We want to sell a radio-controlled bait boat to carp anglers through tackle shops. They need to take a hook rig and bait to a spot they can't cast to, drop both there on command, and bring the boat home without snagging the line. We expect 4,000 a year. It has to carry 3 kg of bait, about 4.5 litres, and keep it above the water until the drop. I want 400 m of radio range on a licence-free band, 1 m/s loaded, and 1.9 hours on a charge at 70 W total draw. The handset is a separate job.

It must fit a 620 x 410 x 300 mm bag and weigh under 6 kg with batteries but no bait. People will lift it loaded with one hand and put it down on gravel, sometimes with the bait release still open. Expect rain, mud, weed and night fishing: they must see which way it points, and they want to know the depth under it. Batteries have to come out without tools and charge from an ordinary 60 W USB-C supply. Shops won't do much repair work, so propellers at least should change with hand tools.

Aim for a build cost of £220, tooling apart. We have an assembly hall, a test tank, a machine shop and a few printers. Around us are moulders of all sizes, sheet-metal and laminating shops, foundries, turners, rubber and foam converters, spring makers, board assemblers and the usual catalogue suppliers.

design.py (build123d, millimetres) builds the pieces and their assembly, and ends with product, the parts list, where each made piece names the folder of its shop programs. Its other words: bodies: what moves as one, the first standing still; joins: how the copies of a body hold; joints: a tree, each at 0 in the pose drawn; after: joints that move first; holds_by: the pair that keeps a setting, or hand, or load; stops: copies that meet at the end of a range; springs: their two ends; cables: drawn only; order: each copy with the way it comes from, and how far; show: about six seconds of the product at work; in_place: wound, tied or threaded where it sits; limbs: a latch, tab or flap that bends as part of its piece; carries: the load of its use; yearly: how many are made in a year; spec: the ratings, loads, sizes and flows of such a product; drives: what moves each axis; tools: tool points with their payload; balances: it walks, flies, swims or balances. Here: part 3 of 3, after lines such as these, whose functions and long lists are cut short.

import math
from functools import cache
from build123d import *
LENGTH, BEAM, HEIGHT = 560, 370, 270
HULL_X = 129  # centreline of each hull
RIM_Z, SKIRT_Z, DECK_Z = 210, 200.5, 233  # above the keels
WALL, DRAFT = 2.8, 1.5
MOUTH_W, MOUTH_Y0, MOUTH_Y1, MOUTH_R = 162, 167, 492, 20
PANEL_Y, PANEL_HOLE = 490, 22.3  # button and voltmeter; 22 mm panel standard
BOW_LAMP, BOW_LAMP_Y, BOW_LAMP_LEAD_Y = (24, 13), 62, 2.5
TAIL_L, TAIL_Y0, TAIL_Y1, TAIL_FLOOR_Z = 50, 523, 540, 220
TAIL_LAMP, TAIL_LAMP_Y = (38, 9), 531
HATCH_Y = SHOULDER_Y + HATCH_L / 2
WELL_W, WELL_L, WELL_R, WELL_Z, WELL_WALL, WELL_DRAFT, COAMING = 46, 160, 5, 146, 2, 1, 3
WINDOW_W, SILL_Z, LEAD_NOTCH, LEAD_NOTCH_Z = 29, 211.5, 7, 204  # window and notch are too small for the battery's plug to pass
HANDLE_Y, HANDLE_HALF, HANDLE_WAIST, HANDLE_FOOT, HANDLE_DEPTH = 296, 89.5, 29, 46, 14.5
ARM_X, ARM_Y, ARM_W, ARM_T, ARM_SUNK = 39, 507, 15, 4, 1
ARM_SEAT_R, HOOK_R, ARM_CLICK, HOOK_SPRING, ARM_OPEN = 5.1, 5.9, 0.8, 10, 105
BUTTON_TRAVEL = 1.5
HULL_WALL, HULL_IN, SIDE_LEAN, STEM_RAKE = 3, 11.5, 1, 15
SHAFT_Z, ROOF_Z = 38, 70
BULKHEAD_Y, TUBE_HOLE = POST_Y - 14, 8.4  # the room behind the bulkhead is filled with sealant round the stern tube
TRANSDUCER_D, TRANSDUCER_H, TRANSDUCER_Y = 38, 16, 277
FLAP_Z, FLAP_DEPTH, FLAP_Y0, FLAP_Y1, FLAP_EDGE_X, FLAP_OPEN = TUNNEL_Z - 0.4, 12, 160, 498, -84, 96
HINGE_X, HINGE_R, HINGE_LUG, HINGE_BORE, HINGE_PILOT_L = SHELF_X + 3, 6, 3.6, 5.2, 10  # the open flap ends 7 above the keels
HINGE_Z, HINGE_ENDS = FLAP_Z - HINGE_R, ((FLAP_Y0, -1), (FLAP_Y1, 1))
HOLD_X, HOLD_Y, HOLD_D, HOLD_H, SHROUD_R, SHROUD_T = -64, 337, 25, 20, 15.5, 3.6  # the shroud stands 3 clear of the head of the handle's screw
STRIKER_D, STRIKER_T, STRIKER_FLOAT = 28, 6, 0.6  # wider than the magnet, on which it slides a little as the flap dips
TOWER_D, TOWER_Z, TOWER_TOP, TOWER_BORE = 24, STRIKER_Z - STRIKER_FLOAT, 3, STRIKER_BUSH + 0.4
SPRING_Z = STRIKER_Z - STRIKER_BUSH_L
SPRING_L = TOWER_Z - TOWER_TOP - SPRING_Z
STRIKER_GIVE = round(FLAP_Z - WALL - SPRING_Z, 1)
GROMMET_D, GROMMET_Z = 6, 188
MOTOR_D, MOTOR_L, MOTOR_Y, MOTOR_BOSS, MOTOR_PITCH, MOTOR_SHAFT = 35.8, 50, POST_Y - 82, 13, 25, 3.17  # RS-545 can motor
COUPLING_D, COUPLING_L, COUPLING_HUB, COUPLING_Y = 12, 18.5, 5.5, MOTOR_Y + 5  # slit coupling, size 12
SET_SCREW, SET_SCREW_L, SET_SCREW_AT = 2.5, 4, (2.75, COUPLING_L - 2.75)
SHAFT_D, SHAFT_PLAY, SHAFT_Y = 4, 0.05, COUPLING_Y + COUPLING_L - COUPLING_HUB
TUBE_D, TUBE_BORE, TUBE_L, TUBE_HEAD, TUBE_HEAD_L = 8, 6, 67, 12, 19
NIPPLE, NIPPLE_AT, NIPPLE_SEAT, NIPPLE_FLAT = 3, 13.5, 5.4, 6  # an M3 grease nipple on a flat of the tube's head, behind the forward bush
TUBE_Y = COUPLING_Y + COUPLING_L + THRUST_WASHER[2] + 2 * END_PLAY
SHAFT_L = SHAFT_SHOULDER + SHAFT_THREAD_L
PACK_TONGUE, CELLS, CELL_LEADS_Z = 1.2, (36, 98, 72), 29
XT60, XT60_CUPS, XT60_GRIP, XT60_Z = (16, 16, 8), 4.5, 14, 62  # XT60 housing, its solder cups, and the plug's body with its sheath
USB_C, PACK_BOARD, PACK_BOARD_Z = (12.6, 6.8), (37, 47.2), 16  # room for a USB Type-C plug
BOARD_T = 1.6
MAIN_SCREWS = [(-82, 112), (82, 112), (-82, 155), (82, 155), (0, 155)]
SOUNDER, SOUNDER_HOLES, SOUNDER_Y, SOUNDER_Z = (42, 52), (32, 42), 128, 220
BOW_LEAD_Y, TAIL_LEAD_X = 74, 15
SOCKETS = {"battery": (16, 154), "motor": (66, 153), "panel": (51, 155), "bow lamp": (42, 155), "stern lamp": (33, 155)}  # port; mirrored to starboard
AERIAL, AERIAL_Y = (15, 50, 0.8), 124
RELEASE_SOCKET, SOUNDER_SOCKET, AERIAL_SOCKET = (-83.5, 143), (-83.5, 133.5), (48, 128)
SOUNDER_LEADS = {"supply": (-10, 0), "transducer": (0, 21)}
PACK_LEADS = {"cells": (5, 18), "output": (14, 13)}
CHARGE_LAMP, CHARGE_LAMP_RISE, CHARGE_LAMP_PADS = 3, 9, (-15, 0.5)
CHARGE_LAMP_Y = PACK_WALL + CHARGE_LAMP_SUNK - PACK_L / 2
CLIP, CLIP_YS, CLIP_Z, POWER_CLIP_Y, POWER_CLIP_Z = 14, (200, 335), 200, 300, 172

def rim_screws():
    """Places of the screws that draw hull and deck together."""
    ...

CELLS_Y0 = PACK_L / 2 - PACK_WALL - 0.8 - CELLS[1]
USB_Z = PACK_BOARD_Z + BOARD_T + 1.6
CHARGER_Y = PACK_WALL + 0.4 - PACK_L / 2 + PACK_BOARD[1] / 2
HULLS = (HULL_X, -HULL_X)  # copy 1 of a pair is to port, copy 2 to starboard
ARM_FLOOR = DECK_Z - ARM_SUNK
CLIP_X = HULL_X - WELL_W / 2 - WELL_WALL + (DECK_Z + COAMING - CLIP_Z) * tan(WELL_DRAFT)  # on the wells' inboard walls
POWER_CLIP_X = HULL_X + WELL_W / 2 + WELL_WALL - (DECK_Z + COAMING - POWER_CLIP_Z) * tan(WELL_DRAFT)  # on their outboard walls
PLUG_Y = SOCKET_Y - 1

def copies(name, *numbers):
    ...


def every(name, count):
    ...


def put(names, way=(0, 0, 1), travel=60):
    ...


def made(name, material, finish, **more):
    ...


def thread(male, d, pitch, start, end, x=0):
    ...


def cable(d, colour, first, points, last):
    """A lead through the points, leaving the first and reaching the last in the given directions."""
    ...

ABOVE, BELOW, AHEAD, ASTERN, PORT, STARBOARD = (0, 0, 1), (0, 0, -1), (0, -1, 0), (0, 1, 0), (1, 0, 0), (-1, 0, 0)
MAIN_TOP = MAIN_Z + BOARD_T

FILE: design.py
def hull_leads(side):
    """The leads of one hull, to the main board in the forward bridge. Those of the deck hang in loops, so that it can be lifted and unplugged"""
    at = lambda *points: [(side * x, y, z) for x, y, z in points]
    socket = lambda name, dx=0, rise=16: [(SOCKETS[name][0] + dx + 4, SOCKETS[name][1] - 1, MAIN_TOP + rise), (SOCKETS[name][0] + dx, SOCKETS[name][1], MAIN_TOP)]
    pack = lambda *points: [(side * HULL_X - x, HATCH_Y - y, WELL_Z + z) for x, y, z in points]
    clipped = lambda dz: [(CLIP_X - 3.2, y + dy, CLIP_Z + dz) for y in CLIP_YS[::-1] for dy in (12, -12)]
    plug, level_z, notch = HATCH_Y - PLUG_Y + XT60_GRIP, WELL_Z + XT60_Z, HATCH_Y + WELL_L / 2
    leads = []
    for pole, colour in ((1, "red"), (-1, "black")):
        x, cells, output = 3.6 * pole * side, PACK_LEADS["cells"], PACK_LEADS["output"]
        leads += [
            # between notch and clip it has slack, so that a pack is lifted out first and unplugged in the hand
            cable(3, colour, ASTERN, at((HULL_X + x, plug, level_z), *[(HULL_X + 0.44 * x, notch + dy, LEAD_NOTCH_Z + 2.5) for dy in (-3, 5)], (134 + x, 372, 190), (144 + x, 378, 158 + x), (156, 350, 150 + x),
                                        *[(POWER_CLIP_X + 3.2, POWER_CLIP_Y + dy, POWER_CLIP_Z + 0.44 * x) for dy in (12, -12)], (161, 200, 176 + x),
                                        (148, 170, 200 + x), (112 + x, 152 - x / 2, 212 + x), (80, 143 - x / 2, 210), (40, 146 - x / 2, 206), *socket("battery", -3.6 * pole, 20)), BELOW),
            cable(2.6, colour, AHEAD, at((HULL_X + MOTOR_PITCH / 2 * pole, MOTOR_Y - MOTOR_L - 6, SHAFT_Z), (120 + 8 * pole, 335, 56), (100 + 2 * pole, 300, 98), (97 + 2 * pole, 260, 142),
                                         (97 + 2 * pole, 200, 176), (95 + 2 * pole, 164, 190), (84, 151 - 2 * pole, 192), *socket("motor", 2 * pole, 14)), BELOW),
            cable(2.4, colour, ASTERN, pack((pole * cells[0], CELLS_Y0, CELL_LEADS_Z), (pole * cells[0], CELLS_Y0 - 2.5, CELL_LEADS_Z), (pole * cells[0], CHARGER_Y + cells[1], PACK_BOARD_Z + BOARD_T)), BELOW),
            cable(0.8, colour, AHEAD, pack((pole * 1.2, CHARGE_LAMP_Y + 1, USB_Z + CHARGE_LAMP_RISE),
                                           (CHARGE_LAMP_PADS[0], CHARGER_Y + CHARGE_LAMP_PADS[1] + pole * 1.85, PACK_BOARD_Z + BOARD_T)), BELOW),
            cable(2.4, colour, ABOVE, pack((pole * output[0], CHARGER_Y + output[1], PACK_BOARD_Z + BOARD_T), (pole * 9, -33, 40), (pole * 3.6, PLUG_Y + XT60[1] + XT60_CUPS / 2, XT60_Z - 2)), ABOVE)]
    leads += [
        cable(3.4, "grey", BELOW, at((HULL_X, PANEL_Y, DECK_Z - 33), (124, 476, 186), (104, 420, 194), *clipped(-2.5), (108, 170, 175), (114, 166, 130), (110, 146, 110), (104, 132, 135),
                                     (98, 138, 186), (76, 150, 200), *socket("panel")), BELOW),
        cable(3.4, "grey", BELOW, [(side * HULL_X + TAIL_LEAD_X, TAIL_LAMP_Y, TAIL_FLOOR_Z + 3), (side * HULL_X + TAIL_LEAD_X, TAIL_LAMP_Y - 1, 210), *at(
            (112, 514, 196), (100, 480, 200), *clipped(1.5), (112, 166, 182), (120, 164, 130), (116, 144, 106), (110, 128, 135), (102, 134, 204), (64, 153, 220), *socket("stern lamp", 0, 26))], BELOW),
        cable(3.4, "grey", ASTERN, at((HULL_X, BOW_LAMP_Y + BOARD_T / 2, DECK_Z + BOW_LAMP[1] / 2 + BOW_LAMP_LEAD_Y), (HULL_X, BOW_LEAD_Y, DECK_Z + 2), (HULL_X, BOW_LEAD_Y, DECK_Z - 8),
                                      (HULL_X, 76, 180), (127, 82, 138), (121, 98, 124), (114, 110, 145), (102, 116, 194), (62, 140, 198), *socket("bow lamp")), BELOW)]
    return leads


def single_leads():
    """Release magnet, echo sounder and aerial"""
    supply, echo = ((-HULL_X - x, SOUNDER_Y + y, SOUNDER_Z) for x, y in SOUNDER_LEADS.values())
    return [
        cable(3.4, "black", STARBOARD, [(HOLD_X - HOLD_D / 2, HOLD_Y, GROMMET_Z), (-90, HOLD_Y, GROMMET_Z), (-99.5, HOLD_Y - 10, GROMMET_Z), (-99.5, HOLD_Y - 25, GROMMET_Z), (-99.5, 200, GROMMET_Z),
                                      (-102, 160, GROMMET_Z - 2), (-89, 144, 186), (*RELEASE_SOCKET, MAIN_TOP)], BELOW),
        cable(3.4, "grey", ABOVE, [(*SOUNDER_SOCKET, MAIN_TOP), (-92, 130, 188), (-112, 122, 180), (-124, 120, 135), (-138, 124, 122), (-146, 128, 142), (-128, 128, 195), supply], ABOVE),
        cable(3.4, "black", ABOVE, [(-HULL_X, TRANSDUCER_Y, HULL_WALL + TRANSDUCER_H), (-HULL_X, TRANSDUCER_Y + 25, 55), (-HULL_X - 8, TRANSDUCER_Y + 40, 90), (-HULL_X - 14, TRANSDUCER_Y + 5, 105),
                                    (-HULL_X - 14, 175, 105), (-HULL_X - 8, 152, 150), echo], ABOVE),
        cable(1.2, "white", ABOVE, [(*AERIAL_SOCKET, MAIN_TOP), (52, 130, 186), (85, 126, 204), (118, 122, 186), (128, 120, 140), (140, 122, 130), (146, AERIAL_Y, 150), (133, AERIAL_Y, 200),
                                    (HULL_X, AERIAL_Y, DECK_Z - WALL - AERIAL[2])], ABOVE)]


def drive_order(n, propeller):
    """One drive: built on the bench as a cartridge, set into the hull as one, and given its propeller and guard from outside."""
    two, four = (2 * n - 1, 2 * n), range(4 * n - 3, 4 * n + 1)
    return [
        {"group": f"tube {n}", "steps": [{"put": [f"Stern tube-{n}"]}, put(f"Shaft bush-{two[0]}", AHEAD, 20), put(f"Lip seal-{n}", AHEAD, 10),
                                         put(f"Grease-{n}", ASTERN, TUBE_L), put(f"Shaft bush-{two[1]}", ASTERN, 20),  # injected at the open end
                                         put(f"Shaft-{n}", ASTERN, SHAFT_L),  # greased, motor end first
                                         put(f"Thrust washer-{two[0]}", AHEAD, 15), put(f"Coupling-{n}", AHEAD, 15), put(f"Set screw-{two[1]}", travel=20)]},
        {"group": f"drive {n}", "steps": [{"put": [f"Motor bracket-{n}"]}, put(f"@tube {n}", AHEAD, 130), put([f"Motor can-{n}", f"Motor rotor-{n}"], AHEAD, 30),
                                          put(copies("Motor screw", *two), ASTERN, 30), put(f"Set screw-{two[0]}", travel=20),
                                          put(f"Grease nipple-{n}", travel=20)]},  # the tube is topped up through it, until grease shows at the aft bush
        {"put": [f"@drive {n}"], "path": [[0, BULKHEAD_Y - SHAFT_Y - SHAFT_L - 4, 0], [0, 0, RIM_Z]]}, put(copies("Bracket screw", *four), travel=RIM_Z),
        put(f"Thrust washer-{two[1]}", ASTERN, 70), put(f"Drive pin-{n}", PORT, 60),
        put(propeller, ASTERN, 70), put(f"Nut washer-{n}", ASTERN), put(f"Lock nut-{n}", ASTERN), put(f"Guard-{n}", ASTERN, 100), put(copies("Guard screw", *four), BELOW, 80)]


def pack_order(n):
    return [
        {"group": f"charger {n}", "steps": [{"put": [f"Charger board-{n}"]}, put(f"Heat sink-{n}", BELOW, 15)]},
        {"group": f"pack {n}", "steps": [{"put": [f"Battery shell-{n}"]}, put(f"Cells-{n}", PORT, 45), put(f"@charger {n}", PORT, 45),
                                         *[put(f"{name}-{n}", PORT, 45) for name in ("Port cap", "Pack socket", "Battery tab")],
                                         {"put": [f"Charge lamp-{n}"], "path": [[0, -5, 0], [45, 0, 0]]}, put(f"Battery lid-{n}", PORT, 45)]},
        put(f"@pack {n}", travel=130), {"put": [f"Battery plug-{n}"], "path": [[0, 10, 0], [0, 0, 60]]}, put(f"Hatch-{n}")]


def spinning(n, propeller):
    return [propeller, *copies("Set screw", 2 * n - 1, 2 * n), *[f"{name}-{n}" for name in ("Motor rotor", "Coupling", "Shaft", "Drive pin", "Nut washer", "Lock nut")]]


CARBON, BLACK = "#2b2c28 plastic", "#141414 plastic"
MOTOR = "brushed DC motor RS-545, 12 V 30 W, 5000 rpm, 40 mNm at 2.7 A, with suppressor capacitors"
BUTTON = "latching push button switch 22 mm, stainless, IP67, 24 V 3 A, with O-ring"
TAPPING = {"bought": "TAPPING 2.9x9.5", "finish": "stainless steel", "material": "stainless steel 304"}
STAINLESS = {"finish": "stainless steel", "material": "stainless steel 304"}
PROPELLERS = {"port": (1, "Left propeller-1", ASTERN), "starboard": (2, "Propeller-1", AHEAD)}  # a positive turn drives the boat ahead

product = {
    "name": "Twin-hull radio-controlled bait boat",
    "yearly": 4000,
    "pieces": {
        **made("Hull", "ABS", BLACK), **made("Deck", "ABS", CARBON), **made("Hood", "ABS", CARBON), **made("Hatch", "ABS", CARBON), **made("Cover", "ABS", CARBON),
        **made("Handle", "PA6-GF30", CARBON), **made("Line arm", "acetal (POM)", CARBON), **made("Flap", "ABS", BLACK),
        **made("Bow lens", "PC", "clear"), **made("Stern lens", "PC", "#e02414 plastic"),
        **made("Hatch gasket", "foam", "black rubber"), **made("Striker bush", "stainless steel 304", "stainless steel"), **made("Striker spring", "stainless steel 304", "stainless steel"),
        **made("Arm bush", "brass C360", "brass"), **made("Hinge bush", "brass C360", "brass"), **made("Striker", "free-cutting steel 11SMnPb30", "nickel"),
        **made("Motor bracket", "PA6-GF30", BLACK), **made("Shaft", "stainless steel 316", "stainless steel"),
        **made("Stern tube", "brass C360", "brass"), **made("Shaft bush", "phosphor bronze", "bronze"),
        **made("Propeller", "PA6", BLACK), **made("Left propeller", "PA6", BLACK), **made("Guard", "PA6-GF30", BLACK),
        **made("Battery shell", "ABS V0", BLACK), **made("Battery lid", "ABS V0", BLACK), **made("Battery tab", "TPE", "black rubber"), **made("Port cap", "silicone", "black rubber"),
        **made("Main board", "FR4", "green"), **made("Sounder board", "FR4", "green"), **made("Charger board", "FR4", "green"),
        **made("Bow lamp board", "FR4", "white"), **made("Stern lamp board", "FR4", "white"),
        **{name: TAPPING for name in ("Rim screw", "Hood screw", "Guard screw", "Board screw", "Sounder screw")},
        **{name: {"bought": "TAPPING 2.9x13", **STAINLESS} for name in ("Bracket screw", "Hinge screw")},
        "Lamp screw": {"bought": "TAPPING 2.2x6.5", **STAINLESS}, "Handle screw": {"bought": "TAPPING 3.5x45", **STAINLESS},
        "Corner screw": {"bought": "TAPPING 3.5x13", **STAINLESS},
        # the machine screws have a thread-locking patch
        "Motor screw": {"bought": "ISO7045 M3x6", **STAINLESS}, "Set screw": {"bought": "ISO4026 M2.5x4", **STAINLESS},
        "Striker screw": {"bought": "ISO7045 M4x40", **STAINLESS}, "Magnet screw": {"bought": "ISO7045 M4x8", **STAINLESS},
        "Arm screw": {"bought": "ISO7380 M5x10", **STAINLESS, "finish": "blackened steel"}, "Insert": {"bought": "INSERT M5x6"},
        "Lock nut": {"bought": "ISO10511 M3", **STAINLESS}, "Nut washer": {"bought": "heavy washer DIN 7349, 3.2 x 9 x 1", **STAINLESS, "grams": 0.4},
        "Grease nipple": {"bought": "funnel grease nipple M3 with ball valve", "material": "brass", "finish": "nickel", "grams": 0.6, "threads": [thread(True, NIPPLE, 0.5, 0, -2.5)]},
        "Grease": {"bought": "waterproof marine grease, calcium sulphonate, NLGI 2", "material": "grease", "finish": "#2a58a8 plastic", "grams": 0.8},
        "Striker washer": {"bought": "penny washer 4.3 x 20 x 1.5", **STAINLESS, "grams": 3.5},
        "Thrust washer": {"bought": "large nylon washer DIN 9021, 4.3 x 12 x 1", "material": "PA6", "finish": "white plastic", "grams": 0.1},
        "Coupling": {"bought": "flexible slit coupling 12 x 18.5, both bores 3.17, 0.4 N m, for 0.1 mm and 2 degrees out of line", "material": "aluminium", "finish": "aluminium", "grams": 4,
                     "threads": [{"male": False, "d": SET_SCREW, "pitch": 0.45, "from": [0, -COUPLING_D / 2, z], "to": [0, -MOTOR_SHAFT / 2, z]} for z in SET_SCREW_AT]},
        "Hull seal": {"bought": "two-part polyurethane foam for formed-in-place gaskets, closed-cell", "material": "foam", "finish": "black rubber", "grams": 13},

        "Bung": {"bought": "push-in vent plug with ePTFE membrane for a 10 mm hole, IP68", "material": "rubber EPDM", "finish": "black rubber", "grams": 0.8},
        "Drive pin": {"bought": "spring pin ISO 8752 1.5 x 8", **STAINLESS, "grams": 0.1},
        "Cable clip": {"bought": "self-adhesive cable clip 14 x 14", "material": "PA6", "finish": BLACK, "grams": 0.4},
        "Cover magnet": {"bought": "MAGNET 5x3"}, "Deck magnet": {"bought": "MAGNET 5x3"},
        "Friction ring": {"bought": "ORING 7.5x1", "material": "rubber EPDM"},
        "Lip seal": {"bought": "radial shaft lip seal 4 x 8 x 3", "material": "rubber NBR", "finish": "black rubber", "grams": 0.2},
        **{name: {"bought": "sealing grommet 3 x 6 x 3", "material": "rubber EPDM", "finish": "black rubber", "grams": 0.3} for name in ("Hull grommet", "Deck grommet")},
        "Motor can": {"bought": MOTOR, "material": "steel", "finish": "zinc steel", "grams": 115,
                      "threads": [thread(False, 3, 0.5, 0, -5, s * MOTOR_PITCH / 2) for s in (1, -1)]},
        "Motor rotor": {"bought": MOTOR, "material": "steel", "finish": "steel", "grams": 55},
        "Release magnet": {"bought": "potted permanent holding magnet with release coil, 25 x 20, 9 V 6 W, 80 N, IP68", "material": "steel", "finish": "nickel", "grams": 60,
                           "threads": [thread(False, 4, 0.7, HOLD_H, HOLD_H - 8)]},
        "Button body": {"bought": BUTTON, **STAINLESS, "grams": 24, "threads": [thread(True, 22, 1, 0, -20)]},
        "Button cap": {"bought": BUTTON, **STAINLESS, "grams": 4},
        "Button nut": {"bought": "panel nut M22x1", "material": "brass", "finish": "nickel", "grams": 4, "threads": [thread(False, 22, 1, 0, 3)]},
        "Voltmeter": {"bought": "domed panel voltmeter 44 mm, 5 to 30 V, IP67, with gasket", "material": "PC", "finish": "#1c1c1e plastic", "grams": 24,
                      "threads": [thread(True, 28, 1.5, 0, -22)]},
        "Meter nut": {"bought": "panel nut M28x1.5", "material": "PA6", "finish": BLACK, "grams": 3, "threads": [thread(False, 28, 1.5, 0, 5)]},
        "Transducer": {"bought": "potted piezo echo sounder transducer 200 kHz, 38 x 16", "material": "PC", "finish": BLACK, "grams": 45},
        "Aerial": {"bought": "self-adhesive 868 MHz aerial board 50 x 15, with coaxial lead and U.FL plug", "material": "FR4", "finish": BLACK, "grams": 2},
        "Cells": {"bought": "lithium-polymer pouch cells 3S 11.1 V 8 Ah, with protection and balancing circuit and thermistor", "material": "aluminium", "finish": "#2a58a8 plastic", "grams": 520},
        "Heat sink": {"bought": "heat sink 25 x 25 x 15 with insulating thermal tape", "material": "aluminium", "finish": "aluminium", "grams": 10},
        "Charge lamp": {"bought": "red LED 3 mm", "material": "PC", "finish": "#e02414 plastic", "grams": 0.2},
        "Pack socket": {"bought": "XT60 panel socket 60 A", "material": "PA6", "finish": "yellow plastic", "grams": 5},
        "Battery plug": {"bought": "XT60 plug 60 A with sheath", "material": "PA6", "finish": "yellow plastic", "grams": 4},
    },
    "bodies": {"boat": ["Hull-1"], **{f"{side} shaft": spinning(n, propeller) for side, (n, propeller, _) in PROPELLERS.items()},
               "flap": ["Flap-1", *every("Hinge bush", 2), *every("Hinge screw", 2), "Striker spring-1"],
               "striker": ["Striker-1", "Striker bush-1", "Striker washer-1", "Striker screw-1"],  # it also rocks, to lie flat on the magnet
               "line arm": ["Line arm-1"], "button": ["Button cap-1"]},
    "joins": [
        ["Transducer-1", "Hull-1", "glue"], ["Aerial-1", "Deck-1", "glue"], ["Hull seal-1", "Hull-1", "glue"],
        *[[clip, "Deck-1", "glue"] for clip in every("Cable clip", 6)],
        *[join for n in (1, 2) for join in (
            [f"Stern tube-{n}", "Hull-1", "glue"],  # in sealant, which cures once the bracket is screwed down
            [f"Bung-{n}", "Hull-1", "snap"], [f"Stern tube-{n}", f"Motor bracket-{n}", "glue"], [f"Shaft bush-{2 * n - 1}", f"Stern tube-{n}", "press"], [f"Shaft bush-{2 * n}", f"Stern tube-{n}", "press"],
            [f"Lip seal-{n}", f"Stern tube-{n}", "press"], [f"Drive pin-{n}", f"Shaft-{n}", "press"],
            [f"Hood-{n}", "Deck-1", "glue"], [f"Hood-{n}", f"Bow lens-{n}", "glue"],  # bedded in sealant
            [f"Bow lens-{n}", "Deck-1", "glue"], [f"Stern lens-{n}", "Deck-1", "glue"], [f"Bow lamp board-{n}", "Deck-1", "glue"],
            [f"Insert-{n}", "Deck-1", "press"],  # knurled, and set with heat
            [f"Hatch gasket-{n}", "Deck-1", "glue"],  # self-adhesive
            [f"Hatch-{n}", "Deck-1", "snap"],  # the barbs are ramps, so that a pull at the finger notches lifts it
            [f"Battery lid-{n}", f"Battery shell-{n}", "weld"],  # ultrasonic
            [f"Cells-{n}", f"Battery shell-{n}", "glue"], [f"Charge lamp-{n}", f"Battery shell-{n}", "glue"], [f"Heat sink-{n}", f"Charger board-{n}", "glue"],
            [f"Battery shell-{n}", "Deck-1", "rests"], [f"Port cap-{n}", f"Battery shell-{n}", "snap"],
            [f"Battery plug-{n}", f"Pack socket-{n}", "press"])],  # its sprung contacts hold it
        *[join for n in range(1, 5) for join in ([f"Cover magnet-{n}", "Cover-1", "glue"], [f"Deck magnet-{n}", "Deck-1", "glue"],
                                                 [f"Cover magnet-{n}", f"Deck magnet-{n}", "magnet"])]],
    "joints": [
        *[{"name": f"{side} propeller", "type": "hinge", "on": "boat", "moves": f"{side} shaft", "at": [HULLS[n - 1], TUBE_Y + TUBE_L / 2, SHAFT_Z], "axis": list(axis)}
          for side, (n, _, axis) in PROPELLERS.items()],
        {"name": "hopper flap", "type": "hinge", "on": "boat", "moves": "flap", "at": [HINGE_X, HANDLE_Y, HINGE_Z], "axis": list(AHEAD), "range": [0, FLAP_OPEN],
         "holds_by": ["Release magnet-1", "Striker-1"]},
        {"name": "striker", "type": "slide", "on": "flap", "moves": "striker", "at": [HOLD_X, HOLD_Y, TOWER_Z], "axis": list(ABOVE), "range": [-STRIKER_FLOAT, STRIKER_GIVE],
         "holds_by": ["Release magnet-1", "Striker-1"], "after": {"hopper flap": 45}},
        {"name": "line arm", "type": "hinge", "on": "boat", "moves": "line arm", "at": [-ARM_X, ARM_Y, DECK_Z], "axis": list(ABOVE), "range": [0, ARM_OPEN],
         "holds_by": ["Friction ring-1", "Line arm-1"], "after": {"hook": HOOK_SPRING}},
        {"name": "power button", "type": "slide", "on": "boat", "moves": "button", "at": [HULL_X, PANEL_Y, DECK_Z], "axis": list(BELOW), "range": [0, BUTTON_TRAVEL],
         "holds_by": ["Button body-1", "Button cap-1"]}],
    "limbs": [{"name": "hook", "of": "Line arm-1", "box": [[ARM_X + 0.1, ARM_Y - ARM_W, ARM_FLOOR], [ARM_X + ARM_W, ARM_Y + ARM_W, ARM_FLOOR + ARM_T + 1]],
               "at": [ARM_X + 0.1, ARM_Y + 4.5, DECK_Z], "axis": list(ABOVE), "range": [0, HOOK_SPRING]}],
    "stops": [*[{"joint": "hopper flap", "at": at, "between": ["Flap-1", "Hull-1"]} for at in (0, FLAP_OPEN)],
              {"joint": "striker", "at": -STRIKER_FLOAT, "between": ["Striker-1", "Flap-1"]}, {"joint": "striker", "at": STRIKER_GIVE, "between": ["Striker washer-1", "Flap-1"]},
              {"joint": "line arm", "at": 0, "between": ["Line arm-1", "Arm bush-1"]}, {"joint": "line arm", "at": ARM_OPEN, "between": ["Line arm-1", "Deck-1"]},
              *[{"joint": "power button", "at": at, "between": ["Button cap-1", "Button body-1"]} for at in (0, BUTTON_TRAVEL)]],
    "springs": [{"copy": "Striker spring-1", "from": ["striker", [HOLD_X, HOLD_Y, SPRING_Z]], "to": ["flap", [HOLD_X, HOLD_Y, SPRING_Z + SPRING_L]]}],
    "drives": [{"joint": f"{side} propeller", "by": [f"Motor can-{n}", f"Motor rotor-{n}"], "rated": 0.04, "peak": 0.1, "speed": 30000, "brake": False}
               for side, (n, _, _) in PROPELLERS.items()],
    "tools": [{"on": "Flap-1", "at": [0, (MOUTH_Y0 + MOUTH_Y1) / 2, FLAP_Z], "payload_kg": 3}],
    "carries": [{"on": ["Flap-1"], "newtons": 30}],
    "balances": True,  # it floats: empty 86 deep and 2 degrees by the head; with 3 kg 122 deep and 2 degrees by the stern
    # The hopper's floor then stands 23 over the water at its after end, 16 under way, and 7 as the boat pulls away: the processor opens the throttle over 4 s.
    # Rails: two 3S packs, 11.1 V (9 to 12.6), each through an ideal diode, so that neither feeds the other or a loose plug; then a 15 A blade fuse in a holder,
    #   and a P-FET, driven by the power button, that cuts all of it, drives included. 3.3 V, 0.15 A from a 25 V regulator on the main board: processor and radio.
    #   What the motors give back as they slow goes into a resistor, which a shunt reference switches across the rail at 13.9 V.
    #   Each pack has a 15 A fuse, and charges at 3 A through its own board, whose ideal diode lies at the inlet, from the 15 V of a 60 W USB-C adaptor.
    # Motors: a bridge of four FETs each, with dead time in its gates' drive; 2.7 A rated and limited to 7 A by a shunt, by two 1.5 mm2 wires to a JST VH plug; no brakes or encoders.
    # Release coil: 9 V, 0.67 A, chopped to that from any pack voltage by a low-side FET with a diode, behind a 1.1 A resettable fuse, by a two-core lead through the grommet.
    # A 0.5 A resettable fuse guards the thin leads. Lamps: 11.1 V, 20 mA each, dimmed by a low-side FET, by two-core leads. Voltmeter and button: two-core leads to the "panel" sockets.
    # Echo sounder: 11.1 V, 0.1 A and its depth signal by a three-core lead; its board drives and reads the transducer by a screened lead. Aerial: under the port hood, by a coaxial lead.
    "cables": [*hull_leads(1), *hull_leads(-1), *single_leads()],  # those to the main and sounder boards end in keyed plugs
    "order": [
        {"put": ["Hull-1"]}, {"put": ["Hull seal-1"], "in_place": "poured"}, put(every("Bung", 2), ASTERN, 20), put("Transducer-1", travel=RIM_Z),
        *[step for n, propeller, _ in PROPELLERS.values() for step in drive_order(n, propeller)],
        put("Hull grommet-1", STARBOARD, 20), put("Release magnet-1", BELOW, RIM_Z), put("Magnet screw-1"),
        put("Main board-1"), put(every("Board screw", len(MAIN_SCREWS))),
        {"group": "deck", "steps": [
            {"put": ["Deck-1"]}, put(every("Insert", 2)), put(every("Deck magnet", 4)), put(every("Deck grommet", 4)),
            put(copies("Cable clip", 1, 2, 6), STARBOARD, 8), put(copies("Cable clip", 3, 4, 5), PORT, 8),
            put(every("Bow lamp board", 2)), put(every("Bow lens", 2)), put(every("Hood", 2)),
            put(every("Hood screw", 4), BELOW), put(every("Stern lamp board", 2)), put(every("Lamp screw", 2)), put(every("Stern lens", 2)),
            put(["Button body-1", "Button cap-1"]), put("Button nut-1", BELOW), put("Voltmeter-1"), put("Meter nut-1", BELOW),
            put("Aerial-1", BELOW), put("Sounder board-1", BELOW), put(every("Sounder screw", 4), BELOW), put(every("Hatch gasket", 2)),
            put(every("Arm bush", 2)), put("Line arm-1"), put("Friction ring-1"), put(every("Arm screw", 2))]},
        put("@deck", travel=90), put(every("Rim screw", len(rim_screws())), BELOW, RIM_Z), put(every("Corner screw", 4), BELOW, RIM_Z),
        put("Handle-1", travel=80), put(every("Handle screw", 4), BELOW, RIM_Z),
        {"group": "flap", "steps": [{"put": ["Flap-1"]}, put("Striker-1"), *[put(f"Striker {name}-1", BELOW) for name in ("bush", "spring", "washer", "screw")]]},
        put("@flap", BELOW, RIM_Z), *[put(f"Hinge {name}-{n}", way, 80) for n, way in ((1, AHEAD), (2, ASTERN)) for name in ("bush", "screw")],
        *pack_order(1), *pack_order(2),
        {"group": "cover", "steps": [{"put": ["Cover-1"]}, put(every("Cover magnet", 4), BELOW, 20)]}, put("@cover")],
    "show": [
        {"move": {"power button": BUTTON_TRAVEL}, "seconds": 0.3}, {"move": {"power button": 0}, "light": True, "seconds": 0.3},
        {"move": {"port propeller": 1440, "starboard propeller": 1440}, "seconds": 1.6, "steady": True},
        {"move": {"port propeller": 2160, "starboard propeller": 720}, "seconds": 0.8, "steady": True},
        {"move": {"hopper flap": 90}, "seconds": 0.7},
        {"move": {"port propeller": 3240, "starboard propeller": 1800}, "seconds": 1.2, "steady": True},
        {"move": {"hopper flap": 0}, "seconds": 0.7},
        {"move": {"hook": HOOK_SPRING}, "seconds": 0.1}, {"move": {"line arm": 70}, "seconds": 0.5}, {"move": {"line arm": 0}, "seconds": 0.5}, {"move": {"hook": 0}, "seconds": 0.1}],
    "spec": {"size": [LENGTH, BEAM, HEIGHT], "grams": 5160, "volts": 11.1, "watts": 70, "run_hours": 1.9},
}
